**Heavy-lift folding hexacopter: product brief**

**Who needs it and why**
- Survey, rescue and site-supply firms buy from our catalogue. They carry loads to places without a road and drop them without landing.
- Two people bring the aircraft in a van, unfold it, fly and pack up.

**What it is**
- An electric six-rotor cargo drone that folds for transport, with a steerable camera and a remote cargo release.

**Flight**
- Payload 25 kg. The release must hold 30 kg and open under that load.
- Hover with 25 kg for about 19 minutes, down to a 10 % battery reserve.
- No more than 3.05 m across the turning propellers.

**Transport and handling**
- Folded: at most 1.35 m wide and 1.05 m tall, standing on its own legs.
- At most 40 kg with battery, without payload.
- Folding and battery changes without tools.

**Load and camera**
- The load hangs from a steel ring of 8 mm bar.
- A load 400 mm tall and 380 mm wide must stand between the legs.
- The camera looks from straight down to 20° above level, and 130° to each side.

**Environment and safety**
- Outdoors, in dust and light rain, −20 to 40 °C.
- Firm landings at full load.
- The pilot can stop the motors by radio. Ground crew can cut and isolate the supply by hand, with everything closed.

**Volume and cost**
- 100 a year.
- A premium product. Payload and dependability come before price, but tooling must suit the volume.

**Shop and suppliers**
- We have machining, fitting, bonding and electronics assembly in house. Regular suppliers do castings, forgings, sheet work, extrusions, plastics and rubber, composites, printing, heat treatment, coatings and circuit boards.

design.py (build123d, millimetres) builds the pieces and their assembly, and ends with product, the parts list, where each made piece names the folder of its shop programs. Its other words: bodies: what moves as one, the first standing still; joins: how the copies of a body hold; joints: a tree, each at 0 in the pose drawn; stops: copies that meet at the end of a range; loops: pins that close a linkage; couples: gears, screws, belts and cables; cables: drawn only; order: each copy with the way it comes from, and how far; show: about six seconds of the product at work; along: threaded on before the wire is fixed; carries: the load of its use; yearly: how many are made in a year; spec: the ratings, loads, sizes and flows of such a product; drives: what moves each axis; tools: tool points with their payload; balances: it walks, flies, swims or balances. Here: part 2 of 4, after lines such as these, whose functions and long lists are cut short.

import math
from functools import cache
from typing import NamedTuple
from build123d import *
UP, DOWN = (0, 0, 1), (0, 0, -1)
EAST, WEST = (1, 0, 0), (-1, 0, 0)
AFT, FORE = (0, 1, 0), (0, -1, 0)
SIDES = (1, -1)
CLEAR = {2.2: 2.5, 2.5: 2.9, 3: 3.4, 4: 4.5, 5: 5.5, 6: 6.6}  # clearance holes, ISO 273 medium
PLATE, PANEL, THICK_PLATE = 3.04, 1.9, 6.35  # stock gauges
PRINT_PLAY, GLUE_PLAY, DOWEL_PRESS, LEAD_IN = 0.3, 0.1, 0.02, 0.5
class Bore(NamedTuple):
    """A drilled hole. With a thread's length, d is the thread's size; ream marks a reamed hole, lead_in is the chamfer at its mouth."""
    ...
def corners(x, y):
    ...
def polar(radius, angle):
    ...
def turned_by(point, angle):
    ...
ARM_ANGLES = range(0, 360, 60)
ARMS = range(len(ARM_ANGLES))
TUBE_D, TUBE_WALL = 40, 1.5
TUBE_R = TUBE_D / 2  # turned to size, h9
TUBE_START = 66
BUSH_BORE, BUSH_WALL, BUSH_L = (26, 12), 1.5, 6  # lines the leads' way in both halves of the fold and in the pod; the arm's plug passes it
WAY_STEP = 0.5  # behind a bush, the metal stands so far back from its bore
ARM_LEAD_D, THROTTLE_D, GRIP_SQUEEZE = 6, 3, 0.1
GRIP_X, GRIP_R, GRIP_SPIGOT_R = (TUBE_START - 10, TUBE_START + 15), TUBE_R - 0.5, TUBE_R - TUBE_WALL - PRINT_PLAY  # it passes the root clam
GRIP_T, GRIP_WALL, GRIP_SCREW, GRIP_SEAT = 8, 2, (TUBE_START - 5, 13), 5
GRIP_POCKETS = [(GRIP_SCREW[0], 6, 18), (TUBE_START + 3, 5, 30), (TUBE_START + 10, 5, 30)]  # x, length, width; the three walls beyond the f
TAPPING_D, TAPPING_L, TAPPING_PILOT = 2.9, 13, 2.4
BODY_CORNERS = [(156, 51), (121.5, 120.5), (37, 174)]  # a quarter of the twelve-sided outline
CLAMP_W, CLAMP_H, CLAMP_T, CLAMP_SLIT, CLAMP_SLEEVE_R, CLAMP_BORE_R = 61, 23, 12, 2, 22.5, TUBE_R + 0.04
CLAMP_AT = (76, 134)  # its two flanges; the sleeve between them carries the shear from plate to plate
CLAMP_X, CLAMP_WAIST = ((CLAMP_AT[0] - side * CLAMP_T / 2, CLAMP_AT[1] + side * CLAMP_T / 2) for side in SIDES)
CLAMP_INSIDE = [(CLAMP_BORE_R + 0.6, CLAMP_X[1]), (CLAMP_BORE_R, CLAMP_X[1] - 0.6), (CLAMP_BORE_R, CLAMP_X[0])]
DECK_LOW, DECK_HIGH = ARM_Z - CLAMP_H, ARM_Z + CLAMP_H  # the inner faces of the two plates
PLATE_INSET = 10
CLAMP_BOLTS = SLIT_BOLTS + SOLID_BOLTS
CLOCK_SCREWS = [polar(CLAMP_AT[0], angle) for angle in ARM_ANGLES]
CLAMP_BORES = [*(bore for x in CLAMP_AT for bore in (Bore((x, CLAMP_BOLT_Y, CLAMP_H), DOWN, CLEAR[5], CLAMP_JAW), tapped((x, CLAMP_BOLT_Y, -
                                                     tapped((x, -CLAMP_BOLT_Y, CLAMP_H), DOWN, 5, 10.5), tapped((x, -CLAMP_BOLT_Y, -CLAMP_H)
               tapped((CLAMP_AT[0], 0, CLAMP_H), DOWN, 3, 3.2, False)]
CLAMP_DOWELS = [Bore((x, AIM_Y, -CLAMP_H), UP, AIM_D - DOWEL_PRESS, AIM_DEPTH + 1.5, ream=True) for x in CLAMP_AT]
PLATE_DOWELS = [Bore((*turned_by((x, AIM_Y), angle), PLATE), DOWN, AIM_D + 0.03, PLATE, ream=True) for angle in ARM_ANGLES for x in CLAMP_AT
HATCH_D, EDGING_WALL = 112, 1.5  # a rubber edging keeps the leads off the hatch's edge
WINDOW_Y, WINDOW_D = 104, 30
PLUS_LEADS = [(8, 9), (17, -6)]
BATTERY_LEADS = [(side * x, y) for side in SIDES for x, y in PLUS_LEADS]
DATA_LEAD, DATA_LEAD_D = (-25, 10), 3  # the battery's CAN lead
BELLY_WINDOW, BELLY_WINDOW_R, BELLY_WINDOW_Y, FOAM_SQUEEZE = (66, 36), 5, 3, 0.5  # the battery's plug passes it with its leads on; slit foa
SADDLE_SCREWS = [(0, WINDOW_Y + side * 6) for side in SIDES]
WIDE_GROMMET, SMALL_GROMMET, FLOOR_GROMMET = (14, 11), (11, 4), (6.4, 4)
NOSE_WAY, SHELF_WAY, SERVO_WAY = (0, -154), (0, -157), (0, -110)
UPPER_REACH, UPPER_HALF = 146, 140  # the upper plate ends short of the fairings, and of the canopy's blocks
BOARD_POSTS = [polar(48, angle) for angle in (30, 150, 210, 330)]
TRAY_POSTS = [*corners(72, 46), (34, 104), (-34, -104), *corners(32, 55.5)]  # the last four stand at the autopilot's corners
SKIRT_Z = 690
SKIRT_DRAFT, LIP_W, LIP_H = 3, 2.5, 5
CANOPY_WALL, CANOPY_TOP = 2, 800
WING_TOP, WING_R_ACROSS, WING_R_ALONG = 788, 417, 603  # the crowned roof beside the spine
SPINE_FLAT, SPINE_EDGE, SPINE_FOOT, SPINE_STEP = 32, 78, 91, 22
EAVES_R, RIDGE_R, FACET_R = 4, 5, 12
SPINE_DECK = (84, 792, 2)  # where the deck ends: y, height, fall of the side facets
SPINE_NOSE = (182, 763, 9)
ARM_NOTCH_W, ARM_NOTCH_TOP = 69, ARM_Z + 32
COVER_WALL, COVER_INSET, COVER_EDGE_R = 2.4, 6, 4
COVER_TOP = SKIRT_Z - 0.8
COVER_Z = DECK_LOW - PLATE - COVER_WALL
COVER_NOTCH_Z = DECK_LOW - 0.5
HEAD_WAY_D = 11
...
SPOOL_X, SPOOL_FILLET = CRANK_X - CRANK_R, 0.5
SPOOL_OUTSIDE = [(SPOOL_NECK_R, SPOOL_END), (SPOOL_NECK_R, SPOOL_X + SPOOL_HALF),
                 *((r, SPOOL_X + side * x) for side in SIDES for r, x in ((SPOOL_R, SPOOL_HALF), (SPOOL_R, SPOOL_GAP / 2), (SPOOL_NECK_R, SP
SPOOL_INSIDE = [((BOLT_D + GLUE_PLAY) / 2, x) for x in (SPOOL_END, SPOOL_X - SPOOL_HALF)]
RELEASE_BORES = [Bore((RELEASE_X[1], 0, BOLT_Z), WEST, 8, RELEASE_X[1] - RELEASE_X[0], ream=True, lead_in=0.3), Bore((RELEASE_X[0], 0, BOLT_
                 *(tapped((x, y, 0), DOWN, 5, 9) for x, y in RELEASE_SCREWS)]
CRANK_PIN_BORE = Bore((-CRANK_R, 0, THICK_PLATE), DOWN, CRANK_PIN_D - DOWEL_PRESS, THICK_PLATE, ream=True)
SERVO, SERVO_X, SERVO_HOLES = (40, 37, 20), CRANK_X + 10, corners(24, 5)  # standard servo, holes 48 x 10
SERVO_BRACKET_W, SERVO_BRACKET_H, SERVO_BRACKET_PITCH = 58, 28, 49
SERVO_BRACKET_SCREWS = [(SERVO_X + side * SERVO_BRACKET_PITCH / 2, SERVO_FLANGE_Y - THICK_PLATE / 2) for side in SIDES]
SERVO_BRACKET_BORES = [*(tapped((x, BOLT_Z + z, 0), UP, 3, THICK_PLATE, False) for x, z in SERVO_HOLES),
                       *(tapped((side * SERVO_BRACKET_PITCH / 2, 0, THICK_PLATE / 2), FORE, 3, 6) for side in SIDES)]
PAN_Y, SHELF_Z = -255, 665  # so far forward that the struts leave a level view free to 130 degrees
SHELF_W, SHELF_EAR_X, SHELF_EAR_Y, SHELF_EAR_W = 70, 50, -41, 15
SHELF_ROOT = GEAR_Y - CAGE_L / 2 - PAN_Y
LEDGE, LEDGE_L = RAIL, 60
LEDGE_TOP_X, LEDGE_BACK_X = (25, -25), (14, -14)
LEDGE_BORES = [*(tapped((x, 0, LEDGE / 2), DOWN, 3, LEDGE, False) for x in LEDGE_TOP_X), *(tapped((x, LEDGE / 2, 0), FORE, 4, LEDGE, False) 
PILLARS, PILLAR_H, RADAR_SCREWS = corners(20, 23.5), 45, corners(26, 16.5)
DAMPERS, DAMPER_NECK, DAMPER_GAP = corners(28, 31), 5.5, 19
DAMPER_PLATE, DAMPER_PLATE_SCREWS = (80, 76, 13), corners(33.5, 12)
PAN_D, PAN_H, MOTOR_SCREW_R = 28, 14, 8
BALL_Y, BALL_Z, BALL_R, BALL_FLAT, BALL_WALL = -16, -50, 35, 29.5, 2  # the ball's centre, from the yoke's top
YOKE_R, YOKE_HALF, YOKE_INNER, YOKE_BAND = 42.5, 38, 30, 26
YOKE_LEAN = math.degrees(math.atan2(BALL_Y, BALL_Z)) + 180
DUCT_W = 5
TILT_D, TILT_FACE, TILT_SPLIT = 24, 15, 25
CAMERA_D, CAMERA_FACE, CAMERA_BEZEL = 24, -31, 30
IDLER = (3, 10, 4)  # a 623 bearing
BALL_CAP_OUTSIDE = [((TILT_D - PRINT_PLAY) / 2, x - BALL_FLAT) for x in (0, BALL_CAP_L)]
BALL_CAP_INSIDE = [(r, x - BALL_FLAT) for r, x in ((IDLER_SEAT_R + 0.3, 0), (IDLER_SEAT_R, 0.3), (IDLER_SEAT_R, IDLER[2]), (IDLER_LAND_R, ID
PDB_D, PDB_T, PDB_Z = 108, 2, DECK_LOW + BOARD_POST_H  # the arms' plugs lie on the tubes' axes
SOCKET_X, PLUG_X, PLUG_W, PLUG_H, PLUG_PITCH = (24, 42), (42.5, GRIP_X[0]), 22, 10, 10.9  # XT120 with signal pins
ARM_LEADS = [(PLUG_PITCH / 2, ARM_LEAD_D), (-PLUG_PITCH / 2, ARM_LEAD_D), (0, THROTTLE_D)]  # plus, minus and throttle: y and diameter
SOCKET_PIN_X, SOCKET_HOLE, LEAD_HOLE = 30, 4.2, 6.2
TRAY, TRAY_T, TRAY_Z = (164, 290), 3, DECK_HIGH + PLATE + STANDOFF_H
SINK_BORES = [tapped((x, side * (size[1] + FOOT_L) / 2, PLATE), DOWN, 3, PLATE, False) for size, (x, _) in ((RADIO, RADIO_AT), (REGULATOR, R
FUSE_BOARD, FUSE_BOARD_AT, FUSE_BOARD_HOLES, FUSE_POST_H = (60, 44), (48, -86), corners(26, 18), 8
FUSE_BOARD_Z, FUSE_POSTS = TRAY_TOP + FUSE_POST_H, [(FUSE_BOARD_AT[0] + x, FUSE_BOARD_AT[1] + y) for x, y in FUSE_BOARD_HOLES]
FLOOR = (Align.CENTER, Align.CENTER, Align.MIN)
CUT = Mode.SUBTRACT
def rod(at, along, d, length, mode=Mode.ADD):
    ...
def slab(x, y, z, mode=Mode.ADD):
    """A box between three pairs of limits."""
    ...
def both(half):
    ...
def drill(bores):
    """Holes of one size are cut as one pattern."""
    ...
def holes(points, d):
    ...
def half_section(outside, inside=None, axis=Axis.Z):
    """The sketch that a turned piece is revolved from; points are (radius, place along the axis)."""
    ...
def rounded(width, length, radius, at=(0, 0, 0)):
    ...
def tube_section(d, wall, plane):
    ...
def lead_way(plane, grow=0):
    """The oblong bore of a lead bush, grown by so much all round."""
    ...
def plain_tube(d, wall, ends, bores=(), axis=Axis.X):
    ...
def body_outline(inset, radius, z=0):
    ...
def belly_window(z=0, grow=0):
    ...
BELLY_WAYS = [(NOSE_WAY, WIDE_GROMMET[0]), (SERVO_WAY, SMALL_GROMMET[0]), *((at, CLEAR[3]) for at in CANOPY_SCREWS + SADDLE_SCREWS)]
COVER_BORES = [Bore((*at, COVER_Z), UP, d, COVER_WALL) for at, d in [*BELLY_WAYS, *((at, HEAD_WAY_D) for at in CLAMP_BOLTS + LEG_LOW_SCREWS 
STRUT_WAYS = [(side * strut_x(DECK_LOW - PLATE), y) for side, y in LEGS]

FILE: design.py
def make_lower_plate():
    with BuildPart() as plate:
        with BuildSketch():
            add(body_outline(PLATE_INSET, 6))
            holes(CLAMP_BOLTS, CLEAR[5])
            holes(LEG_LOW_SCREWS + RAIL_SCREWS, CLEAR[4])
            holes(BOARD_POSTS, CLEAR[3])
            add(belly_window(), mode=CUT)
            for at, d in BELLY_WAYS:
                holes([at], d)
            for x, y in STRUT_WAYS:  # open toward the edge, for the struts
                with Locations((x + math.copysign(STRUT_WAY_D / 2, x), y)):
                    SlotCenterToCenter(STRUT_WAY_D, STRUT_WAY_D, mode=CUT)
        extrude(amount=PLATE)
        drill(PLATE_DOWELS)
    return plate.part


def make_upper_plate():
    with BuildPart() as plate:
        with BuildSketch():
            add(body_outline(PLATE_INSET, 6))
            RegularPolygon(UPPER_REACH, len(ARMS), major_radius=False, rotation=30, mode=Mode.INTERSECT)
            Rectangle(4 * UPPER_REACH, 2 * UPPER_HALF, mode=Mode.INTERSECT)
            Circle(HATCH_D / 2, mode=CUT)
            holes([(0, side * WINDOW_Y) for side in SIDES], WINDOW_D)
            holes(CLAMP_BOLTS, CLEAR[5])
            holes(LEG_TOP_SCREWS, CLEAR[4])
            holes(CLOCK_SCREWS + TRAY_POSTS, CLEAR[3])
            holes(RAIL_SCREWS, HEAD_WAY_D)  # the cage's screws and their key pass here
        extrude(amount=PLATE)
        drill(SINK_BORES)
    return plate.part


def make_root_clamp():
    """A slit sleeve with a flange at each end, dowelled and bolted between the plates; the arm slides out when its two long screws and its pin are undone."""
    with BuildPart() as clamp:
        slab(CLAMP_X, both(CLAMP_W / 2), both(CLAMP_H))
        revolve(half_section([(CLAMP_W, x) for x in CLAMP_WAIST], [(CLAMP_SLEEVE_R, x) for x in CLAMP_WAIST], Axis.X), Axis.X, mode=CUT)
        revolve(half_section(CLAMP_INSIDE, axis=Axis.X), Axis.X, mode=CUT)
        slab(CLAMP_X, (0, CLAMP_W), both(CLAMP_SLIT / 2), CUT)
        drill(CLAMP_BORES + CLAMP_DOWELS)
    return clamp.part


def make_window_foam():
    """Pushed into the belly's window from below; each lead goes in through a slit from its edge."""
    with BuildPart() as foam:
        with BuildSketch():
            add(belly_window(grow=FOAM_SQUEEZE))
            for (x, y), d in [*((at, MAIN_LEAD_D) for at in BATTERY_LEADS), (DATA_LEAD, DATA_LEAD_D)]:
                with Locations((x, y + d / 8)):  # the leads lean aft
                    SlotCenterToCenter(d / 4, d, rotation=90, mode=CUT)
                    Rectangle(0.5, BELLY_WINDOW[1], align=(Align.CENTER, Align.MIN if y > 0 else Align.MAX), mode=CUT)
        extrude(amount=PAD_T)
    return foam.part


def spine_section(y, top, fall, inset):
    half = [(SPINE_FLAT, top - inset), (SPINE_EDGE - inset / 2, top - fall - inset), (SPINE_FOOT - inset, top - fall - SPINE_STEP - inset / 2)]
    with BuildSketch(Plane.XZ.offset(-y)) as sketch:
        Polygon(*half[::-1], *((-x, z) for x, z in half), align=None)
        fillet(sketch.vertices().filter_by(lambda v: SPINE_FLAT + 1 < abs(v.X) < SPINE_EDGE + 1), RIDGE_R - inset)
        fillet(sketch.vertices().filter_by(lambda v: abs(v.X) < SPINE_FLAT + 1), FACET_R - inset)
    return sketch.sketch


def eaves(faces):
    """The edges where a roof meets the skirt."""
    roof, skirt = ([edge for face in faces if low < face.normal_at().Z < high for edge in face.edges()] for low, high in ((0.3, 1.1), (0.03, 0.07)))
    return [edge for edge in roof if any(edge.is_same(other) for other in skirt)]


@cache
def canopy_form(inset, bottom=SKIRT_Z):
    """The canopy as one solid, that far inside its skin: a crowned roof and a faceted spine on a twelve-sided skirt."""
    lean = math.tan(math.radians(SKIRT_DRAFT))
    roof_axis = Axis((0, 0, WING_TOP - WING_R_ALONG), EAST)
    with BuildPart() as skirt:
        loft([body_outline(inset + (z - SKIRT_Z) * lean, 6 - inset, z) for z in (bottom, CANOPY_TOP + 5)], ruled=True)
    with BuildSketch(Plane.XZ) as crown:
        with Locations((0, WING_TOP - WING_R_ACROSS)):
            Circle(WING_R_ACROSS - inset)
        with Locations((0, WING_TOP)):
            Rectangle(340, 400, mode=Mode.INTERSECT)
    with BuildPart() as wings:
        revolve(crown.sketch.rotate(roof_axis, -25), roof_axis, 50)
        add(skirt.part, mode=Mode.INTERSECT)
        fillet(eaves(wings.faces()), EAVES_R - inset)
    with BuildPart() as form:
        y, top, fall = SPINE_DECK
        loft([spine_section(-y, top, fall, inset), spine_section(0, CANOPY_TOP, fall, inset), spine_section(y, top, fall, inset)])
        for side in SIDES:
            loft([spine_section(side * row[0], *row[1:], inset) for row in (SPINE_DECK, SPINE_NOSE)], ruled=True)
        add(skirt.part, mode=Mode.INTERSECT)
        fillet(eaves(form.faces()), EAVES_R - inset)
        add(wings.part)
        lip = {bottom: LIP_W + (SKIRT_Z - bottom) * lean, SKIRT_Z - inset / 3: LIP_W, SKIRT_Z + LIP_H + 2 - inset / 3: -1}  # how far it flares out at each height
        loft([body_outline(inset - flare, 6 - inset + flare, z) for z, flare in lip.items()], ruled=True)
    return form.part


def arm_notches(z0, z1):
    with PolarLocations(CLAMP_AT[1] + 30, len(ARMS)), Locations((0, 0, z0)):
        Box(60, ARM_NOTCH_W, z1 - z0, align=FLOOR, mode=CUT)


def make_canopy():
    outside, inside = canopy_form(0), canopy_form(CANOPY_WALL, SKIRT_Z - 10)
    with BuildPart() as canopy:
        add(outside)
        add(inside, mode=CUT)
        arm_notches(SKIRT_Z - 1, ARM_NOTCH_TOP)
    return canopy.part


@cache
def cover_form(inset, top=COVER_TOP):
    """The lower cover as one solid, that far inside its skin."""
    flare = COVER_INSET / (COVER_TOP - COVER_Z)
    with BuildPart() as form:
        loft([body_outline(0.5 + inset * math.hypot(1, flare) + (COVER_TOP - z) * flare, 6, z) for z in (COVER_Z + inset, top)], ruled=True)
        fillet(form.faces().sort_by(Axis.Z)[0].edges(), COVER_EDGE_R - inset)
    return form.part


def make_lower_cover():
    outside, inside = cover_form(0), cover_form(COVER_WALL, COVER_TOP + 2)
    with BuildPart() as cover:
        add(outside)
        add(inside, mode=CUT)
        arm_notches(COVER_NOTCH_Z, SKIRT_Z)
        drill(COVER_BORES)
        extrude(belly_window(COVER_Z), COVER_WALL, mode=CUT)
        for at in STRUT_WAYS:
            rod((*at, COVER_Z), UP, STRUT_WAY_D, COVER_TOP - COVER_Z, CUT)
    return cover.part


def make_canopy_block():
    """Bonded inside the nose or tail; it stands on the lower plate and carries a threaded insert."""
    wall = BODY_CORNERS[2][1] - CANOPY_WALL - CANOPY_SCREWS[0][1]
    step = SKIRT_Z - DECK_LOW + 1
    lean = math.tan(math.radians(SKIRT_DRAFT))
    with BuildPart() as block:
        with BuildSketch(Plane.YZ):
            Polygon((-BLOCK_BACK, 0), (BLOCK_BACK, 0), (wall - lean - 0.05, step), (wall - (BLOCK_H - step + 1) * lean - 0.05, BLOCK_H), (BLOCK_BACK, BLOCK_H), (-BLOCK_BACK, 11), align=None)
        extrude(amount=BLOCK_W / 2, both=True)
        rod((0, 0, 0), UP, INSERT_D, INSERT_L + 3, CUT)
    return block.part


def fairing_section(x, half, top, bottom, fullness, inset):
    points = []
    for angle in range(0, 360, 15):
        c, s = polar(1, angle)
        reach = (abs(c) ** fullness + abs(s) ** fullness) ** (-1 / fullness)
        points.append(((half - inset) * c * reach, (top + bottom) / 2 + ((top - bottom) / 2 - inset) * s * reach))
    with BuildSketch(Plane.YZ.offset(x)) as sketch:
        with BuildLine():
            add(Edge.make_spline([Vector(*p) for p in points], periodic=True, parameters=list(range(len(points) + 1))))
        make_face()
    return sketch.sketch


@cache
def fairing_form(inset):
    with BuildPart() as form:
        loft([fairing_section(*row, inset) for row in FAIRING_ROWS])
    return form.part


def make_root_fairing():
    outside, inside = fairing_form(0), fairing_form(FAIRING_WALL)
    with BuildPart() as fairing:
        add(outside)
        add(inside, mode=CUT)
    return fairing.part


# ================================================================ Arm and fold joint
def make_inner_tube():
    return plain_tube(TUBE_D, TUBE_WALL, INNER_TUBE_X, INNER_TUBE_BORES)


def make_outer_tube():
    return plain_tube(TUBE_D, TUBE_WALL, OUTER_TUBE_X, OUTER_TUBE_BORES)


def lead_grip_form():
    """The upper half without its inside: a head behind the plug, and a spigot in the tube, whose boss takes the tip of the arm's pin screw."""
    with BuildPart() as head:
        extrude(rounded(TUBE_START - GRIP_X[0], 2 * TUBE_R, 1, ((GRIP_X[0] + TUBE_START) / 2, 0, 0)), GRIP_T, taper=1)
        rod((GRIP_X[0], 0, 0), EAST, 2 * GRIP_R, TUBE_START, Mode.INTERSECT)
    with BuildPart() as form:
        extrude(rounded(GRIP_X[1] - GRIP_SCREW[0], 2 * GRIP_R, 4, ((GRIP_SCREW[0] + GRIP_X[1]) / 2, 0, 0)), GRIP_T, taper=1)  # its corners lead it in
        with Locations((CLAMP_AT[0], 0, 0)):
            Cone(4, 3.4, GRIP_R, align=FLOOR)
        fillet(form.faces().filter_by(Plane.XY).sort_by(Axis.Z)[1].inner_wires()[0].edges(), 0.6)
        rod((GRIP_X[0], 0, 0), EAST, 2 * GRIP_SPIGOT_R, TUBE_START, Mode.INTERSECT)
        add(head.part)
        with Locations((CLAMP_AT[0], 0, GRIP_T + GRIP_WALL)):
            Cone(CLEAR[3] / 2 - 0.1, CLEAR[3] / 2 + 0.05, GRIP_T + GRIP_WALL, align=FLOOR, mode=CUT)
        rod((*GRIP_SCREW, GRIP_SEAT), UP, 6.2, GRIP_T, CUT)
    return form.part


def make_lead_grip():
    form, (x, y) = lead_grip_form(), GRIP_SCREW
    with BuildPart() as pockets:
        for middle, length, width in GRIP_POCKETS:
            extrude(rounded(length, width, 1, (middle, 0, 0)), GRIP_T - GRIP_WALL, taper=1)
        fillet(pockets.edges().group_by(Axis.Z)[-1], 0.6)
    with BuildPart() as grip:
        add(form)
        add(pockets.part, mode=CUT)
        for lane, d in ARM_LEADS:
            rod((GRIP_X[0], lane, 0), EAST, d, x - GRIP_X[0], CUT)
            rod((x, lane, 0), EAST, d * (1 - GRIP_SQUEEZE), GRIP_X[1] - x, CUT)
        drill([Bore((x, y, 0), UP, TAPPING_D + PRINT_PLAY, GRIP_SEAT), Bore((x, -y, 0), UP, TAPPING_PILOT, GRIP_T)])
    return grip.part


def make_lead_bush():
    """Its rounded mouth is at z = 0; the leads slide over it as the arm folds."""
    with BuildPart() as bush:
        extrude(lead_way(Plane.XY, BUSH_WALL - GLUE_PLAY / 2), BUSH_L, taper=0.6)
        extrude(lead_way(Plane.XY, 0.1), BUSH_L, taper=1, mode=CUT)
        fillet(bush.faces().sort_by(Axis.Z)[0].inner_wires()[0].edges(), 1)
    return bush.part


def seat_waste(way, width, pockets):
    """All that is milled out of a hinge half whose body lies on that side of the seat: round a knuckle of that width, in pockets (from y, to y, top) and for the leads."""
    inward = Plane((0, 0, WAY_Z), AFT, (way, 0, 0))
    with BuildPart() as waste:
        slab((0, -way * 10), both(30), both(30))
        rod((0, -width / 2, PIN_Z), AFT, 2 * KNUCKLE_R, width, CUT)
        with BuildSketch(Plane.YZ):
            for y0, y1, top in pockets:
                with Locations(((y0 + y1) / 2, top)):
                    RectangleRounded(abs(y1 - y0), 30, RELIEF_R, align=(Align.CENTER, Align.MAX))
        extrude(amount=RELIEF, both=True)
        with BuildSketch(Plane.XZ):  # the two halves' mitres meet flat when the arm hangs straight down
            Polygon((0, KNUCKLE_FOOT), (way * RELIEF, KNUCKLE_FOOT), *((way * x, PIN_Z - x) for x in (RELIEF, 15)), (0, PIN_Z - 15), align=None)
        extrude(amount=30, both=True)
        extrude(lead_way(inward, BUSH_WALL), WAY_SEAT)
        extrude(lead_way(inward, WAY_STEP), SOCKET_FLOOR - 1)
        extrude(lead_way(inward.offset(SOCKET_FLOOR - 1), WAY_STEP), 1, taper=-45)
    return waste.part


def side_window(window, side):
    x, length, height = window
    with BuildSketch(Plane((x, side * WINDOW_FLOOR, 0), EAST, (0, side, 0))) as sketch:
        SlotOverall(length, height)
    return sketch.sketch


def make_hinge_fork():
    slot = TONGUE_W / 2 + LUG_PLAY
    waste = seat_waste(-1, PIN_L, [(-slot, slot, RELIEF_TOP), *((side * PIN_L / 2, side * 40, CHEEK_Z) for side in SIDES)])
    with BuildPart() as fork:
        revolve(half_section(FORK_OUTSIDE, FORK_INSIDE, Axis.X), Axis.X)
        add(waste, mode=CUT)
        for side in SIDES:
            extrude(side_window(FORK_WINDOW, side), 10, mode=CUT)
        drill([FORK_PIN, *FORK_SCREWS])
    return fork.part


def make_hinge_tongue():
    waste = seat_waste(1, TONGUE_W, [(side * TONGUE_W / 2, side * y, top) for side in SIDES for y, top in ((PIN_L / 2 + 2 * LUG_PLAY, RELIEF_TOP), (40, CHEEK_Z))])
    with BuildPart() as tongue:
        revolve(half_section(TONGUE_OUTSIDE, TONGUE_INSIDE, Axis.X), Axis.X)
        add(waste, mode=CUT)
        for side in SIDES:
            extrude(side_window(TONGUE_WINDOW, side), 10, mode=CUT)
        drill([TONGUE_PIN, *NECK_HOLES])
    return tongue.part


def flute_centres(floor, first):
    return [polar(floor + FLUTE_D / 2, first + 360 * k / FLUTES) for k in range(FLUTES)]


def make_lock_collar():
    with BuildPart() as collar:
        revolve(half_section(COLLAR_OUTSIDE, COLLAR_INSIDE, Axis.X), Axis.X)
        for y, z in flute_centres(COLLAR_R - FLUTE_DEPTH, 0):
            rod((FLUTE_X[0], y, z), EAST, FLUTE_D, FLUTE_X[1] - FLUTE_X[0], CUT)
        for y, z in flute_centres(FLANGE_R - NOTCH_DEPTH, 180 / FLUTES):
            rod((COLLAR_X[0], y, z), EAST, FLUTE_D, FLANGE_L, CUT)
    return collar.part


def make_stop_ring():
    with BuildPart() as ring:
        revolve(half_section(STOP_OUTSIDE, STOP_INSIDE, Axis.X), Axis.X)
        drill(STOP_SCREWS)
    return ring.part


# ================================================================ Pod
def pod_profile():
    """The section of the pod's clamp, without its bore."""
    with BuildSketch(Plane.YZ) as sketch:
        Circle(POD_R)
        with Locations((0, POD_R)):
            Rectangle(SADDLE_W, 2 * (POD_R - SADDLE_Z), mode=CUT)
        Rectangle(SADDLE_W, SADDLE_Z, align=(Align.CENTER, Align.MIN))
        Rectangle(LUG_W, -LUG_Z, align=(Align.CENTER, Align.MAX))
        with Locations((0, (LUG_Z + FOOT_Z) / 2)):
            RectangleRounded(FOOT_W, LUG_Z - FOOT_Z, 1)
    return sketch.sketch

def make_pod_clamp():
    with BuildPart() as clamp:
        extrude(pod_profile().moved(Pos(POD_X[0], 0, 0)), POD_X[1] - POD_X[0], dir=EAST)
        revolve(half_section(POD_INSIDE, axis=Axis.X), Axis.X, mode=CUT)
        with BuildSketch(Plane.XZ):
            for x0, x1, z in ((HEEL_END, LUG_X[0], -POD_R), (LUG_X[1], POD_X[1] + 10, -POD_R), (POD_X[0] - 10, LUG_X[0], HEEL_Z)):
                with Locations((x0, z)):
                    RectangleRounded(x1 - x0, 40, POCKET_R, align=(Align.MIN, Align.MAX))
        extrude(amount=FOOT_W, both=True, mode=CUT)
        for x in FOOT_NOTCH_X:
            slab((x - FOOT_NOTCH_W / 2, x + FOOT_NOTCH_W / 2), both(FOOT_W), (FOOT_Z, LUG_Z), CUT)
        with Locations(*((x, side * (GAP_Y + POD_R) / 2) for x in GAP_X for side in SIDES)):
            Box(GAP_W, POD_R - GAP_Y, 2 * POD_R, mode=CUT)
        extrude(lead_way(Plane((LEAD_WAY_X, 0, 0), AFT, UP), WAY_STEP), SADDLE_Z, mode=CUT)
        slab(POD_X, both(SLIT / 2), (FOOT_Z, 0), CUT)
        drill(POD_BORES)
    return clamp.part


def make_controller_case():
    with BuildPart() as case:
        extrude(rounded(CASE_L, CASE_W, CASE_R, (CASE_MID, 0, 0)), CASE_H)
        with BuildSketch(Plane((CASE_MID, 0, CASE_FLOOR))) as pocket:
            Rectangle(CASE_L - 2 * CASE_WALL, CASE_W - 2 * CASE_WALL)
            chamfer(pocket.vertices().group_by(Axis.X)[0], CASE_CHAMFER)
            holes([(x - CASE_MID, y) for x, y in LID_FRONT], 2 * CASE_R)  # bosses round the lid's front screws
            fillet(pocket.vertices(), POCKET_R + 1)
        extrude(amount=CASE_H, mode=CUT)
        extrude(lead_way(Plane((LEAD_WAY_X, 0, 0), AFT, UP), BUSH_WALL), CASE_FLOOR, mode=CUT)
        with Locations(*((CASE_MID, side * CASE_W / 2, z) for side in SIDES for z in CASE_GROOVES)):
            Box(CASE_L, 2 * CASE_GROOVE_DEPTH, CASE_GROOVE_W, mode=CUT)
        drill([*CASE_BORES, EARTH_SCREW])
    return case.part


def phase_seal_form():
    """The seal without its grooves: an arch that falls toward the motor."""
    with BuildPart() as form:
        with BuildSketch(Plane.YZ.offset(PHASE_SEAL_X[0])) as arch:
            Trapezoid(PHASE_WAY_W, PHASE_SEAL_H, 80, align=(Align.CENTER, Align.MIN))
            fillet(arch.vertices().group_by(Axis.Y)[-1], 2)
        extrude(amount=PHASE_SEAL_X[1] - PHASE_SEAL_X[0])
        split(bisect_by=Plane((PHASE_SEAL_X[1], 0, PHASE_D + 0.9), z_dir=(1, 0, 4)), keep=Keep.BOTTOM)
    return form.part


def make_phase_seal():
    """Lies astride the three phase leads, in the mouth of the terminal cap."""
    form = phase_seal_form()
    with BuildPart() as seal:
        add(form)
        with BuildSketch(Plane.YZ.offset(PHASE_SEAL_X[0])), GridLocations(PHASE_PITCH, 0, 3, 1):
            SlotOverall(2 * PHASE_D, PHASE_D, rotation=90)
        extrude(amount=PHASE_SEAL_X[1] - PHASE_SEAL_X[0], mode=CUT)
    return seal.part


def make_controller_lid():
    with BuildPart() as lid:
        with BuildSketch():
            add(rounded(CASE_L, CASE_W, CASE_R, (CASE_MID, 0, 0)))
            with Locations((HUMP_X, 0)):  # the phase plug floats in this window, and so finds its socket
                RectangleRounded(*(size + 0.6 for size in PHASE_NOSE[:2]), PHASE_NOSE_R + 0.3, mode=CUT)
        extrude(amount=LID_T)
        rod((0, 0, LID_T), DOWN, PILOT_D, PILOT_H, CUT)
        drill(LID_BORES)
    return lid.part


def terminal_cap_form():
    with BuildPart() as form:
        extrude(rounded(HUMP_L, HUMP_W, 4, (HUMP_X, 0, 0)), HUMP_H, taper=HUMP_DRAFT)
        chamfer(form.edges().group_by(Axis.Z)[-1], 1)
        with BuildSketch(), Locations(*((x - HUMP_EAR_W / 2, y) for x, y in HUMP_SCREWS)):
            SlotCenterToCenter(HUMP_EAR_W, HUMP_EAR_W)
        extrude(amount=HUMP_EAR_T)
    return form.part


def make_terminal_cap():
    """Covers the phase plug and holds it down."""
    form, seal = terminal_cap_form(), phase_seal_form()
    with BuildPart() as cap:
        add(form)
        extrude(rounded(HUMP_L - 2 * HUMP_WALL, HUMP_W - 2 * HUMP_WALL, 4 - HUMP_WALL, (HUMP_X, 0, 0)), HUMP_H - HUMP_WALL, taper=HUMP_DRAFT, mode=CUT)
        add(seal, mode=CUT)
        drill([Bore((x, y, 0), UP, CLEAR[3], HUMP_EAR_T) for x, y in HUMP_SCREWS])
    return cap.part


def phase_way():
    """The notch in the motor's guard that the phase leads leave by."""
    return rounded(40, PHASE_WAY_W, 4, (PHASE_WAY_X - 20, 0, 0))


def make_motor_base():
    with BuildPart() as base:
        revolve(half_section(BASE_OUTSIDE, BASE_INSIDE), Axis.Z)
        drill(BASE_THREADS + BASE_WELLS + BASE_VENTS)
        extrude(phase_way(), GUARD_Z[1], mode=CUT)
    return base.part


def make_rotor_ring():
    with BuildPart() as ring:
        revolve(half_section(YOKE_OUTSIDE, YOKE_INSIDE), Axis.Z)
    return ring.part


def make_rotor_cap():
    with BuildPart() as cap:
        revolve(half_section(CAP_OUTSIDE, CAP_INSIDE), Axis.Z)
        with PolarLocations(VENT_R, VENTS), Locations((0, 0, VENT_Z)):
            Cylinder(VENT_D / 2, VENT_TOP - VENT_Z, align=FLOOR, mode=CUT)
        extrude(tube_section(2 * PUTTY_R + PUTTY_W, PUTTY_W, Plane.XY.offset(VENT_TOP)), PUTTY_DEPTH, mode=CUT)
        drill(CAP_BORES)
    return cap.part


def make_rotor_shaft():
    with BuildPart() as shaft:
        revolve(half_section(SHAFT_OUTSIDE), Axis.Z)
        drill([SHAFT_THREAD, *SHAFT_BORES])
    return shaft.part


def make_bearing_spacer():
    with BuildPart() as spacer:
        revolve(half_section(SPACER_OUTSIDE, SPACER_INSIDE), Axis.Z)
    return spacer.part


def make_shaft_retainer():
    with BuildPart() as retainer:
        revolve(half_section(RETAINER_OUTSIDE, RETAINER_INSIDE), Axis.Z)
    return retainer.part


def holder_notch():
    return rounded(30, HOLDER_NOTCH_W, HOLDER_NOTCH_R, (HOLDER_NOTCH_X - 15, 0, HOLDER_NOTCH_Z))


def make_lamp_holder():
    with BuildPart() as holder:
        revolve(half_section(HOLDER_OUTSIDE, HOLDER_INSIDE, Axis.X), Axis.X)
        extrude(holder_notch(), HOLDER_R, mode=CUT)
        drill(HOLDER_BORES)
    return holder.part


def make_lamp_board():
    with BuildPart() as board:
        with BuildSketch():
            Circle(LAMP_BOARD_D / 2)
            holes([(side * LAMP_SCREW_Z, 0) for side in SIDES], 2.7)
        extrude(amount=BOARD_T)
    return board.part


def dome(radius, tip):
    """Half the section of the lens, outside or inside; its side has one degree of draft."""
    neck = radius - (LENS_SHOULDER - LENS_X) * math.tan(math.radians(1))
    with BuildSketch(Plane.XZ) as sketch:
        with BuildLine():
            Polyline((tip, 0), (LENS_X, 0), (LENS_X, radius), (LENS_SHOULDER, neck))
            Bezier((LENS_SHOULDER, neck), (LENS_SHOULDER + 0.55 * (tip - LENS_SHOULDER), neck - 0.3), (tip, 0.55 * neck), (tip, 0))
        make_face()
    return sketch.sketch


def make_lamp_lens():
    seat = HOLDER_FACE + BOARD_T
    with BuildPart() as ribs:
        with BuildSketch(Plane.YZ.offset(LENS_X)), Locations(*((side * LENS_RIB_Y, LENS_TAB_Z / 2) for side in SIDES)):
            Rectangle(1.7, -LENS_TAB_Z)
        extrude(amount=LENS_TIP - LENS_X, taper=1)
        with BuildSketch(Plane.XZ):
            Polygon((LENS_X + 1, LENS_TAB_Z + 1), (LENS_SHOULDER + 6, -19.5), (LENS_X + 1, -19.5), align=None)
        extrude(amount=LENS_R, both=True, mode=Mode.INTERSECT)
    with BuildPart() as lens:
        revolve(dome(LENS_R, LENS_TIP), Axis.X)
        with Locations(*(Plane((LENS_X, *polar(LENS_R + LENS_FLUTE_R - LENS_FLUTE_DEPTH, angle)), z_dir=EAST) for angle in LENS_FLUTES)):
            Cone(LENS_FLUTE_R, LENS_FLUTE_R + 0.3, 14, align=FLOOR, mode=CUT)
        with BuildSketch(Plane.YZ.offset(LENS_X)):  # the tab that covers the end of the clamp's slit
            with Locations((0, LENS_TAB_Z / 2)):
                RectangleRounded(LENS_TAB_W, -LENS_TAB_Z, 5)
        extrude(amount=LENS_WALL, taper=2)
        add(ribs.part)
        revolve(dome(LENS_BORE_R, LENS_TIP - LENS_WALL), Axis.X, mode=CUT)
        for side in SIDES:  # two bosses hold the board down and take the screws
            with Locations(Plane((seat, 0, side * LAMP_SCREW_Z), z_dir=EAST)):
                Cone(2.2, 2.4, 12.3, align=FLOOR)
                Cone(0.88, 0.78, 8.5, align=FLOOR, mode=CUT)
    return lens.part


# ================================================================ Propeller
def make_prop_hub():
    with BuildPart() as hub:
        with BuildSketch():
            SlotCenterToCenter(2 * PIVOT_X, HUB_W)
        extrude(amount=HUB_T)
        for side in SIDES:
            rod((side * PIVOT_X, 0, 0), UP, HUB_BOSS_D, HUB_BOSS_H)
            extrude(tube_section(2 * SPRING_R + SPRING_GROOVE, SPRING_GROOVE, Plane((side * PIVOT_X, 0, SPRING_Z))), HUB_BOSS_H - SPRING_Z, mode=CUT)
        extrude(rounded(*HUB_BLOCK, 3), STRAP_Z - 0.2)
        rod((0, 0, 0), UP, SHAFT_D, SHAFT_PILOT + 0.5, CUT)
        drill(HUB_BORES + HUB_SEATS)
    return hub.part


def make_hub_plate():
    with BuildPart() as plate:
        with BuildSketch() as outline:
            with Locations((PIVOT_X, 0), (-PIVOT_X, 0)):
                Circle(HUB_W / 2)
            Rectangle(2 * PIVOT_X, STRAP_WAIST)
            fillet(outline.vertices().filter_by_position(Axis.X, 1 - PIVOT_X, PIVOT_X - 1).filter_by(lambda v: abs(v.Y) > 1), STRAP_BLEND)
        extrude(amount=STRAP_T)
        with BuildSketch(Plane.XY.offset(STRAP_T)):
            SlotOverall(*STRAP_WINDOW)
        extrude(amount=-STRAP_RECESS, mode=CUT)
        drill(STRAP_BORES + STRAP_SEATS)
    return plate.part


def make_blade_bush():
    with BuildPart() as bush:
        revolve(half_section(PIVOT_OUTSIDE, PIVOT_INSIDE), Axis.Z)
    return bush.part


def make_blade_washer():
    with BuildPart() as washer:
        extrude(tube_section(SHIM_D, (SHIM_D - PIVOT_D - 0.4) / 2, Plane.XY), SHIM_T)
    return washer.part


def blade_points(row, side):
    """Control points of a section's upper (1) or lower (-1) face, or of its camber line (0)."""
    radius, front, front_z, back, back_z, thick, foil = row
    points = []
    for neck, wing in zip(NECK_SHAPE, FOIL_SHAPE):
        share, height = (a + (b - a) * foil for a, b in zip(neck, wing))
        camber = front_z + (back_z - front_z) * share + 5 * share * (1 - share) * BLADE_CAMBER * foil * (front - back)
        points.append(Vector(radius - PIVOT_X, front + (back - front) * share, camber + side * (BLADE_LAND + (thick - BLADE_LAND) * height) / 2))
    return points


def blade_section(row):
    upper, lower = blade_points(row, 1), blade_points(row, -1)
    return Face(Wire([Edge.make_bezier(*upper), Edge.make_line(upper[-1], lower[-1]), Edge.make_bezier(*lower[::-1]), Edge.make_line(lower[0], upper[0])]))


def core_tang():
    with BuildSketch() as sketch:
        for x, radius in CORE_ROUNDS:
            with Locations((x, 0)):
                Circle(radius)
        for (start, wide), (end, narrow) in zip(CORE_ROUNDS, CORE_ROUNDS[1:]):
            slant = math.degrees(math.acos((wide - narrow) / (end - start)))
            (x0, y0), (x1, y1) = polar(wide, slant), polar(narrow, slant)
            Polygon((start + x0, y0), (start + x0, -y0), (end + x1, -y1), (end + x1, y1), align=None)
    return sketch.sketch


@cache
def make_blade_core():
    tang = core_tang()
    with BuildPart() as core:
        extrude(tang, CORE_T / 2, both=True)
        with BuildSketch(Plane.XZ):
            Polygon((CORE_TAPER_X, -CORE_T / 2), (CORE_END_X, -CORE_T / 2), (CORE_END_X, CORE_T / 2 - CORE_END_T), align=None)
        extrude(amount=CORE_R, both=True, mode=CUT)
        Cylinder(CORE_SLEEVE_D / 2, EYE_T)
        drill([CORE_PIVOT, *CORE_KEYS])
    return core.part


@cache
def blade_form():
    """The counter-clockwise blade as one solid."""
    rim, half = EYE_D / 2, EYE_T / 2
    with BuildPart() as form:
        loft([blade_section(row) for row in BLADE_ROWS])
        revolve(half_section([(rim - 1, half), (rim - 0.15, half - 0.8), (rim, 0), (rim - 0.15, 0.8 - half), (rim - 1, -half)]), Axis.Z)
    return form.part


@cache
def make_blade_ccw():
    form, core = blade_form(), make_blade_core()
    with BuildPart() as blade:
        add(form)
        Cylinder(CORE_SLEEVE_D / 2, EYE_T, mode=CUT)
        add(core, rotation=(0, 0, CORE_LEAN), mode=CUT)
        drill([CORE_REST])
    return blade.part


def make_blade_cw():
    other_hand = make_blade_ccw()
    with BuildPart() as blade:
        mirror(other_hand, Plane.XZ)
    return blade.part


# ================================================================ Antenna clamp
def make_antenna_clamp():
    with BuildPart() as clamp:
        rod((-BAND_L / 2, 0, 0), EAST, 2 * BAND_R, BAND_L)
        with BuildSketch():
            SlotCenterToCenter(2 * EAR_Y, EAR_W, rotation=90)
        extrude(amount=BAND_GAP + EAR_T)
        extrude(rounded(TOWER, TOWER, 2), TOWER_H)
        rod((-BAND_L / 2, 0, 0), EAST, TUBE_D, BAND_L, CUT)
        slab(both(BAND_L), both(2 * EAR_Y), (-BAND_R, BAND_GAP), CUT)
        slab((-TOWER / 2, 6), both(SMA_NUT_FLATS / 2 + PRINT_PLAY), (BAND_R + 2, TOWER_H - SMA_STUB), CUT)  # it holds the jack's nut, and the coaxial lead leaves here
        rod((0, 0, TOWER_H), DOWN, SMA_D + PRINT_PLAY, SMA_STUB, CUT)
        drill([Bore((0, side * EAR_Y, 0), UP, CLEAR[3], BAND_GAP + EAR_T) for side in SIDES])
    return clamp.part


# ================================================================ Landing gear
def make_leg_bracket():
    with BuildPart() as bracket:
        with BuildSketch() as plan:
            Circle(BRACKET_W / 2)
            Rectangle(BRACKET_BACK, BRACKET_W, align=(Align.MAX, Align.CENTER))
            fillet(plan.vertices().group_by(Axis.X)[0], 3)
        extrude(amount=2 * CLAMP_H)
        drill([BRACKET_SOCKET, BRACKET_SPOTFACE, BRACKET_STRUT_SCREW, *BRACKET_BORES])
    return bracket.part


def make_strut():
    return plain_tube(LEG_D, LEG_WALL, (STRUT_START, STRUT_END), STRUT_BORES, Axis.Z)


def make_skid():
    return plain_tube(LEG_D, LEG_WALL, both(SKID_L / 2))


def make_skid_sleeve():
    """Its tip is at z = 0."""
    outside = [(SLEEVE_TIP_D / 2, 0), (SLEEVE_D / 2, SLEEVE_TAPER), (SLEEVE_D / 2, SLEEVE_L)]
    with BuildPart() as sleeve:
        revolve(half_section(outside), Axis.Z)
        rims = sleeve.edges().filter_by(GeomType.CIRCLE).sort_by(Axis.Z)
        fillet([rims[0], rims[-1]], SLEEVE_EDGE)
        rod((0, 0, 0), UP, SLEEVE_BORE, SLEEVE_L, CUT)
    return sleeve.part


def tee_outline():
    """The tee's two sleeves, seen from the side."""
    with BuildSketch(Plane.YZ) as sketch:
        with Locations((sum(TEE_Y) / 2, 0)):
            Rectangle(TEE_Y[1] - TEE_Y[0], TEE_D)
        Rectangle(TEE_D, TEE_H, align=(Align.CENTER, Align.MIN))
        fillet(sketch.vertices().filter_by(lambda v: abs(abs(v.X) - TEE_D / 2) + abs(v.Y - TEE_D / 2) < 0.1), TEE_CORNER_R)
    return sketch.sketch


def tee_web():
    with BuildSketch(Plane.YZ) as sketch:
        Polygon((0, 0), (TEE_Y[1], 0), (TEE_Y[1], TEE_SCREW + 2), (TEE_D / 2, TEE_H), (0, TEE_H), align=None)
        fillet(sketch.vertices().group_by(Axis.X)[-1].sort_by(Axis.Y)[-1], 6)
    return sketch.sketch


def make_skid_tee():
    """The skid runs along y, the strut stands along z; one screw through the slit web pinches both."""
    with BuildPart() as tee:
        extrude(tee_outline(), TEE_D / 2, both=True)
        fillet(tee.edges().filter_by(lambda e: abs((c := e.center()).X) > 1 and TEE_Y[0] + 0.1 < c.Y < TEE_Y[1] - 0.1 and c.Z < TEE_H - 0.1), TEE_EDGE_R)
        extrude(tee_web(), TEE_WEB / 2, both=True)
        drill(TEE_BORES)
        slab(both(TEE_SLIT / 2), (0, TEE_Y[1]), (0, TEE_H), CUT)
    return tee.part


def clip_plan():
    """The clip's ring and stem, seen along the strut."""
    with BuildSketch() as sketch:
        Circle(CLIP_D / 2)
        with Locations((-CLIP_STEM / 2, 0)):
            SlotCenterToCenter(CLIP_STEM, CLIP_W)
        fillet(sketch.vertices().filter_by(lambda v: -CLIP_D / 2 < v.X < 0 and abs(abs(v.Y) - CLIP_W / 2) < 0.01), CLIP_BLEND)
    return sketch.sketch


def clip_waste():
    """What is milled off above the clip's stem, out of its clevis and below it, seen from the side."""
    level = Rot(0, 0, -SPLAY)
    with BuildSketch(Plane.XZ) as above:
        with Locations(level * Pos(0, CLIP_T / 2)):
            Rectangle(60, 30, align=(Align.MAX, Align.MIN))
        with Locations((-CLIP_D / 2, 0)):
            Rectangle(60, 30, align=(Align.MAX, Align.MIN), mode=Mode.INTERSECT)
        fillet(above.vertices().sort_by(Axis.Y)[0], CLIP_BLEND)
    with BuildSketch(Plane.XZ) as clevis, Locations(level * Pos(CLIP_SLOT_X - 15, 0)):
        SlotOverall(30, CLIP_SLOT_W)
    with BuildSketch(Plane.XZ) as below, Locations(level * Pos(0, -CLIP_T / 2)):
        Rectangle(60, 30, align=Align.MAX)
    return above.sketch, clevis.sketch, below.sketch


def make_strut_clip():
    """A ring that two screws pin to the strut, with a clevis for the lug of the cage's floor; it keeps the legs from spreading."""
    plan, waste = clip_plan(), clip_waste()
    with BuildPart() as clip:
        extrude(plan, CLIP_H)
        for sketch in waste:
            extrude(sketch, CLIP_D, both=True, mode=CUT)
        drill(CLIP_BORES)
    return clip.part


# ================================================================ Battery cage
def cage_slots(width, slant, keep_clear=None):
    """Staggered diagonal slots within a window of that width."""
    step = SLOT_L + SLOT_BRIDGE
    with BuildSketch() as pattern:
        with Locations(Pos(0, sum(SLOT_BAND) / 2) * Rot(0, 0, slant)):
            with Locations(*((step * (i + row % 2 / 2), SLOT_PITCH * row) for row in range(-8, 9) for i in range(-3, 3))):
                SlotOverall(SLOT_L, SLOT_W)
        with Locations((0, sum(SLOT_BAND) / 2)):
            Rectangle(width, SLOT_BAND[1] - SLOT_BAND[0], mode=Mode.INTERSECT)
    return [slot for slot in pattern.faces() if slot.area > 60 and not (keep_clear and slot.distance_to(keep_clear) < 8)]


def make_cage_front():
    slots = cage_slots(FRONT_SLOTS_W, -45)
    with BuildPart() as panel:
        with BuildSketch():
            Rectangle(CAGE_W, CAGE_H, align=(Align.CENTER, Align.MIN))
            add(slots, mode=CUT)
            holes([(side * RAIL_X, z) for side in SIDES for z in RAIL_Z], CLEAR[3])
            holes([(x, SHELF_Z - LEDGE / 2 - FLOOR_TOP) for x in LEDGE_BACK_X], CLEAR[4])
        extrude(amount=PANEL)
    return panel.part


def make_cage_side():
    slots = cage_slots(SIDE_SLOTS_W, 45, (LATCH_Y, LATCH_Z, 0))
    with BuildPart() as panel:
        with BuildSketch():
            with Locations((RAIL_FRONT, 0)):
                Rectangle(RAIL_L, CAGE_H, align=Align.MIN)
            add(slots, mode=CUT)
            holes([(y, z) for y in RAIL_SIDE_Y for z in RAIL_Z], CLEAR[3])
            holes([(LATCH_Y, LATCH_Z)], CLINCH_D)
        extrude(amount=PANEL)
    return panel.part


DOOR_HALF = CAGE_W / 2 + DOOR_GAP  # to the inside of its ears
DOOR_REACH = CAGE_L / 2 + DOOR_STAND - LATCH_Y


def door_face():
    """The flat middle of the door, with its two tabs, a window for the battery's plug and button, and a notch for the leads."""
    with BuildSketch() as openings:
        with Locations((0, DOOR_WINDOW_Z)):
            RectangleRounded(*DOOR_WINDOW, 6)
        with Locations((0, DOOR_H)):
            RectangleRounded(DOOR_NOTCH[0], 2 * DOOR_NOTCH[1], 6)
    slots = cage_slots(FRONT_SLOTS_W, -45, openings.sketch)
    with BuildSketch() as sketch:
        Rectangle(2 * (DOOR_HALF - DOOR_BEND), DOOR_H, align=(Align.CENTER, Align.MIN))
        with Locations(*((x, 0) for x in DOOR_TABS)):
            Rectangle(DOOR_TAB_W, 2 * DOOR_TAB_H)
        add([*slots, *openings.faces()], mode=CUT)
    return sketch.sketch

def make_cage_door():
    face = door_face()
    with BuildPart() as door:
        extrude(face, PANEL, dir=UP)
        for side in SIDES:
            with BuildSketch(Plane.XZ.offset(-LATCH_Z)):
                with Locations((side * (DOOR_HALF - DOOR_BEND), PANEL + DOOR_BEND)):
                    Circle(DOOR_BEND + PANEL)
                    Circle(DOOR_BEND, mode=CUT)
                    Rectangle(10, 10, align=(Align.MIN if side > 0 else Align.MAX, Align.MAX), mode=Mode.INTERSECT)
            extrude(amount=DOOR_EAR / 2, both=True)
            with BuildSketch(Plane.YZ.offset(side * (DOOR_HALF + PANEL / 2))):
                with Locations((LATCH_Z, PANEL + DOOR_REACH)):
                    Rectangle(DOOR_EAR, DOOR_REACH - DOOR_BEND, align=(Align.CENTER, Align.MAX))
                    Circle(DOOR_EAR / 2)
                    Circle(CLEAR[4] / 2, mode=CUT)
            extrude(amount=PANEL / 2, both=True)
    return door.part


def make_cage_floor():
    y, tip = STRUT_PITCH / 2, LUG_HOLE_X + LUG_TIP_W / 2
    lug = [(LUG_SADDLE, y - LUG_ROOT), (LUG_HOLE_X - 5, y - LUG_WAIST / 2), (LUG_HOLE_X - 5, y - LUG_TIP_W / 2), (tip, y - LUG_TIP_W / 2), (tip, y + LUG_TIP_W / 2),
           (LUG_HOLE_X - 5, y + LUG_TIP_W / 2), (LUG_HOLE_X - 5, y + LUG_WAIST / 2), (LUG_SADDLE + 12, y + LUG_WAIST + 1), (CAGE_W / 2, y + LUG_ROOT + 2)]
    wing = [(x, -y) for x, y in lug[::-1]] + lug
    with BuildPart() as floor:
        with BuildSketch() as outline:
            right = [(CAGE_W / 2, -CAGE_L / 2), *wing, (CAGE_W / 2, CAGE_L / 2 + FLOOR_LIP)]
            Polygon(*right, *((-x, y) for x, y in right[::-1]), align=None)
            fillet(outline.vertices().filter_by(lambda v: abs(abs(v.X) - LUG_SADDLE) < 0.1), 14)
            fillet(outline.vertices().filter_by(lambda v: abs(abs(v.X) - tip) < 0.1), 4)
            holes(corners(LUG_HOLE_X, y), CLEAR[3])
            holes([(side * RAIL_X, y) for side in SIDES for y in RAIL_FLOOR_Y], CLEAR[4])
            holes([(x, y - GEAR_Y) for x, y in RELEASE_SCREWS], CLEAR[5])
            holes([(x, y - GEAR_Y) for x, y in SERVO_BRACKET_SCREWS], CLEAR[3])
            narrow, wide = (Vector(x, y - GEAR_Y) for x, y in (FLOOR_WAY, FLOOR_KEYHOLE))
            holes([narrow], FLOOR_GROMMET[0])
            holes([wide], SMALL_GROMMET[0])
            SlotCenterPoint((narrow + wide) / 2, wide, FLOOR_GROMMET[1], mode=CUT)
            with Locations(*((x, CAGE_L / 2 + DOOR_STAND + PANEL / 2) for x in DOOR_TABS)):
                Rectangle(DOOR_TAB_W + 0.6, PANEL + 0.4, mode=CUT)
            with Locations(*((side * (BATTERY[0] - WEB_T) / 2, STRAP_Y) for side in SIDES)):
                SlotOverall(WEB_W + 6, 4, rotation=90, mode=CUT)
        extrude(amount=PLATE)
    return floor.part


def cage_rail(bores):
    with BuildPart() as rail:
        slab(both(RAIL / 2), (RAIL_FRONT, RAIL_FRONT + RAIL_L), both(RAIL / 2))
        drill(bores)
    return rail.part


def make_top_rail():
    return cage_rail(TOP_RAIL_BORES)


def make_floor_rail():
    return cage_rail(FLOOR_RAIL_BORES)


def make_battery_pad():
    with BuildPart() as pad:
        extrude(rounded(PAD_L, PAD_W, 4), PAD_T)
    return pad.part


def make_battery_runner():
    with BuildPart() as runner:
        extrude(rounded(*RUNNER[:2], 4), RUNNER[2])
    return runner.part


KEEPER_SECTION = [(0, 0), (KEEPER[1] - KEEPER_RAMP[0], 0), (KEEPER[1], KEEPER_RAMP[1]), KEEPER[1:], (0, KEEPER[2])]
KEEPER_BORES = [Bore((x, KEEPER[1], SHELF_Z - LEDGE / 2 - KEEPER_Z), FORE, CLEAR[4], KEEPER[1]) for x in LEDGE_BACK_X]


def make_battery_keeper():
    with BuildPart() as keeper:
        with BuildSketch(Plane.YZ):
            Polygon(*KEEPER_SECTION, align=None)
        extrude(amount=KEEPER[0] / 2, both=True)
        drill(KEEPER_BORES)
    return keeper.part


def saddle_grooves():
    """The ways through the saddle and its cap, a tenth lower than their leads; z = 0 is where the two meet."""
    (inner, _), (outer, _) = PLUS_LEADS
    with BuildSketch(Plane.XZ) as sketch:
        with Locations(*((side * (inner + outer) / 2, 0) for side in SIDES)):
            SlotOverall(outer - inner + MAIN_LEAD_D + 0.4, MAIN_LEAD_D * (1 - GRIP_SQUEEZE))
        with Locations((DATA_LEAD[0], 0)):
            Circle(DATA_LEAD_D * (1 - GRIP_SQUEEZE) / 2)
    return sketch.sketch


def make_lead_saddle():
    """Hangs under the belly and holds the battery's leads clear of it. Two screws draw the cap up against it, and so it takes the pull of the plug."""
    width, length, height = LEAD_SADDLE
    top, grooves = COVER_Z - LEAD_Z, saddle_grooves()
    with BuildPart() as saddle:
        with BuildSketch(Plane.XZ) as front:
            Rectangle(width, height, align=(Align.CENTER, Align.MIN))
            fillet(front.vertices().group_by(Axis.Y)[-1], 4)
            Rectangle(LEAD_SADDLE_POST, top, align=(Align.CENTER, Align.MIN))
            fillet(front.vertices().filter_by(lambda v: abs(abs(v.X) - LEAD_SADDLE_POST / 2) + abs(v.Y - height) < 0.1), 4)
        extrude(amount=length / 2, both=True)
        extrude(grooves, length / 2, both=True, mode=CUT)
        drill([Bore((x, y - WINDOW_Y, 0), UP, CLEAR[3], top) for x, y in SADDLE_SCREWS])
    return saddle.part


def make_saddle_cap():
    width, length, height = LEAD_SADDLE
    grooves = saddle_grooves()
    with BuildPart() as cap:
        slab(both(width / 2), both(length / 2), (-height, 0))
        fillet(cap.edges().filter_by(Axis.Y).group_by(Axis.Z)[0], 4)
        extrude(grooves, length / 2, both=True, mode=CUT)
        drill([Bore((x, y - WINDOW_Y, 0), DOWN, INSERT_D, height) for x, y in SADDLE_SCREWS])
    return cap.part


# ================================================================ Cargo release
def make_release_body():
    with BuildPart() as body:
        with BuildSketch(Plane.XZ) as side:
            with Locations((sum(RELEASE_X) / 2, -RELEASE_H / 2)):
                Rectangle(RELEASE_X[1] - RELEASE_X[0], RELEASE_H)
            with Locations((0, HOOK_ROOF - RELEASE_H)):  # the load's ring hangs in this throat
                SlotOverall(2 * RELEASE_H, HOOK_GAP, rotation=90, mode=CUT)
            fillet(side.vertices().group_by(Axis.Y)[0], 3)
        extrude(amount=RELEASE_W / 2, both=True)
        drill(RELEASE_BORES)
    return body.part


def make_release_bolt():
    with BuildPart() as bolt:
        revolve(half_section(BOLT_OUTSIDE), Axis.Z)
    return bolt.part


def make_bolt_spool():
    with BuildPart() as spool:
        revolve(half_section(SPOOL_OUTSIDE, SPOOL_INSIDE, Axis.X), Axis.X)
        fillet(spool.edges().filter_by(GeomType.CIRCLE).filter_by(lambda e: abs(e.radius - SPOOL_NECK_R) < 0.01).sort_by(Axis.X)[:-1], SPOOL_FILLET)
    return spool.part


def spline_outline(play=0):
    return [polar(SPLINE_R[k % 2] + play, 180 * k / SPLINE_TEETH) for k in range(2 * SPLINE_TEETH)]


def make_release_crank():
    with BuildPart() as crank:
        with BuildSketch():
            with Locations((-CRANK_R / 2, 0)):
                SlotCenterToCenter(CRANK_R, CRANK_W)
            Polygon(*spline_outline(SPLINE_PLAY), align=None, mode=CUT)
        extrude(amount=THICK_PLATE)
        drill([CRANK_PIN_BORE])
    return crank.part


def make_servo_bracket():
    """A fork that stands on edge under the floor, astride the servo."""
    with BuildPart() as bracket:
        with BuildSketch():
            Rectangle(SERVO_BRACKET_W, SERVO_BRACKET_H, align=(Align.CENTER, Align.MAX))
            with Locations((0, BOLT_Z + SERVO[2] / 2 + 0.5)):
                RectangleRounded(SERVO[0] + 1, SERVO_BRACKET_H, 1.5, align=(Align.CENTER, Align.MAX), mode=CUT)
        extrude(amount=THICK_PLATE)
        drill(SERVO_BRACKET_BORES)
    return bracket.part


# ================================================================ Gimbal
def make_gimbal_bracket():
    with BuildPart() as shelf:
        with BuildSketch() as outline:
            with Locations((0, (SHELF_ROOT + SHELF_EAR_Y) / 2)):
                Rectangle(SHELF_W, SHELF_ROOT - SHELF_EAR_Y)
            with Locations((0, SHELF_EAR_Y)):
                SlotOverall(2 * SHELF_EAR_X, SHELF_EAR_W)
            with Locations(*((side * (SHELF_EAR_X - 11), SHELF_EAR_Y) for side in SIDES)):
                SlotOverall(13, 4.5, mode=CUT)
            with Locations(*((side * 29, 0) for side in SIDES)):
                SlotOverall(22, 4.5, rotation=90, mode=CUT)
            holes(PILLARS + RADAR_SCREWS + [(x, SHELF_ROOT - LEDGE / 2) for x in LEDGE_TOP_X], CLEAR[3])
            holes([(x, y - PAN_Y) for x, y in CANOPY_SCREWS if y < 0], 7)  # the canopy's screws and their key pass here
            holes([(SHELF_WAY[0], SHELF_WAY[1] - PAN_Y)], WIDE_GROMMET[0])
        extrude(amount=PLATE)
    return shelf.part


def make_gimbal_ledge():
    with BuildPart() as ledge:
        Box(LEDGE_L, LEDGE, LEDGE)
        drill(LEDGE_BORES)
    return ledge.part


def make_upper_damper_plate():
    with BuildPart() as plate:
        with BuildSketch():
            RectangleRounded(*DAMPER_PLATE)
            RectangleRounded(56, 34, 8, mode=CUT)
            holes(DAMPERS, DAMPER_NECK)
            holes(PILLARS + DAMPER_PLATE_SCREWS, CLEAR[3])
        extrude(amount=PANEL)
    return plate.part


def make_lower_damper_plate():
    with BuildPart() as plate:
        with BuildSketch():
            RectangleRounded(*DAMPER_PLATE)
            with Locations(*((side * 27, 0) for side in SIDES)):
                RectangleRounded(14, 40, 5, mode=CUT)
            holes(DAMPERS, DAMPER_NECK)
            holes([(side * MOTOR_SCREW_R, 0) for side in SIDES], CLEAR[2.5])
            Circle(3.5, mode=CUT)
        extrude(amount=PANEL)
    return plate.part


def ball_form(radius, flat):
    with BuildPart() as form:
        Sphere(radius, rotation=(0, 90, 0))
        Box(2 * flat, 3 * radius, 3 * radius, mode=Mode.INTERSECT)
    return form.part


def make_gimbal_yoke():
    """A band that arches over the ball from one end of the tilt axis to the other; its origin is the ball's centre."""
    shell, room, groove = ball_form(YOKE_R, YOKE_HALF), ball_form(BALL_R + 1.5, YOKE_INNER), ball_form(YOKE_R - 2.5, YOKE_HALF - 2)
    neck, lean = Vector(0, -BALL_Y, -BALL_Z), Rot(-YOKE_LEAN, 0, 0)
    with BuildPart() as duct:  # the leads to the tilt motor and the camera lie in it
        add(groove)
        with Locations(lean):
            slab((-3, YOKE_R), both(DUCT_W / 2), (3, YOKE_R), Mode.INTERSECT)
    with BuildPart() as yoke:
        add(shell)
        with Locations(lean):
            slab(both(YOKE_R), both(YOKE_BAND / 2), (0, YOKE_R), Mode.INTERSECT)
        for side in SIDES:
            rod((side * YOKE_INNER, 0, 0), (side, 0, 0), YOKE_BAND + 2, YOKE_HALF - YOKE_INNER)
        rod(neck, DOWN, PAN_D, 18)
        add(room, mode=CUT)
        add(duct.part, mode=CUT)
        rod(neck + Vector(0, 0.7, 2), -neck, 6, 20, CUT)
        for side in SIDES:
            rod(neck + Vector(0, side * MOTOR_SCREW_R, 0), DOWN, CLEAR[2.5], 4, CUT)
            rod(neck + Vector(0, side * MOTOR_SCREW_R, -4), DOWN, 5.4, 24, CUT)
            rod((YOKE_INNER, side * MOTOR_SCREW_R, 0), EAST, CLEAR[2.5], 6, CUT)
            rod((YOKE_INNER + 6, side * MOTOR_SCREW_R, 0), EAST, 5.4, 3, CUT)
        rod((-YOKE_HALF, 0, 0), EAST, IDLER[0] + PRINT_PLAY, YOKE_HALF - YOKE_INNER, CUT)
    return yoke.part


def make_camera_ball():
    outside, inside = ball_form(BALL_R, BALL_FLAT), ball_form(BALL_R - BALL_WALL, BALL_FLAT - IDLER[2])
    with BuildPart() as ball:
        add(outside)
        add(inside, mode=CUT)
        rod((TILT_FACE - BALL_WALL, 0, 0), EAST, TILT_D + 4.4, BALL_FLAT - TILT_FACE + BALL_WALL)  # the tilt motor's well
        rod((TILT_FACE, 0, 0), EAST, TILT_D + 1, BALL_R, CUT)
        rod((0, CAMERA_FACE, 0), AFT, CAMERA_D + 4, 11)  # the camera's sleeve
        slab(both(BALL_R), (-BALL_R, CAMERA_FACE), both(BALL_R), CUT)
        rod((0, CAMERA_FACE, 0), AFT, CAMERA_D + PRINT_PLAY, 11, CUT)
        rod((-BALL_FLAT, 0, 0), EAST, TILT_D, IDLER[2] + 1, CUT)
        drill([Bore((TILT_FACE, 0, z), WEST, d, BALL_WALL) for z, d in ((0, 5), (MOTOR_SCREW_R, CLEAR[2.5]), (-MOTOR_SCREW_R, CLEAR[2.5]))])
    return ball.part


def make_ball_cap():
    with BuildPart() as cap:
        revolve(half_section(BALL_CAP_OUTSIDE, BALL_CAP_INSIDE, Axis.X), Axis.X)
    return cap.part


# ================================================================ Electronics
def make_distribution_board():
    with BuildPart() as board:
        with BuildSketch():
            Circle(PDB_D / 2)
            holes(BOARD_POSTS, 3.2)
            holes(BATTERY_LEADS, LEAD_HOLE)
            holes([turned_by((SOCKET_PIN_X, side * PLUG_PITCH / 2), angle) for angle in ARM_ANGLES for side in SIDES], SOCKET_HOLE)
        extrude(amount=PDB_T)
    return board.part


def make_fuse_board():
    with BuildPart() as board:
        with BuildSketch():
            Rectangle(*FUSE_BOARD)
            holes(FUSE_BOARD_HOLES, 3.2)
        extrude(amount=BOARD_T)
    return board.part


TRAY_BORES = [Bore((x, y, TRAY_T), DOWN, CLEAR[3], TRAY_T) for x, y in TRAY_POSTS + FUSE_POSTS]
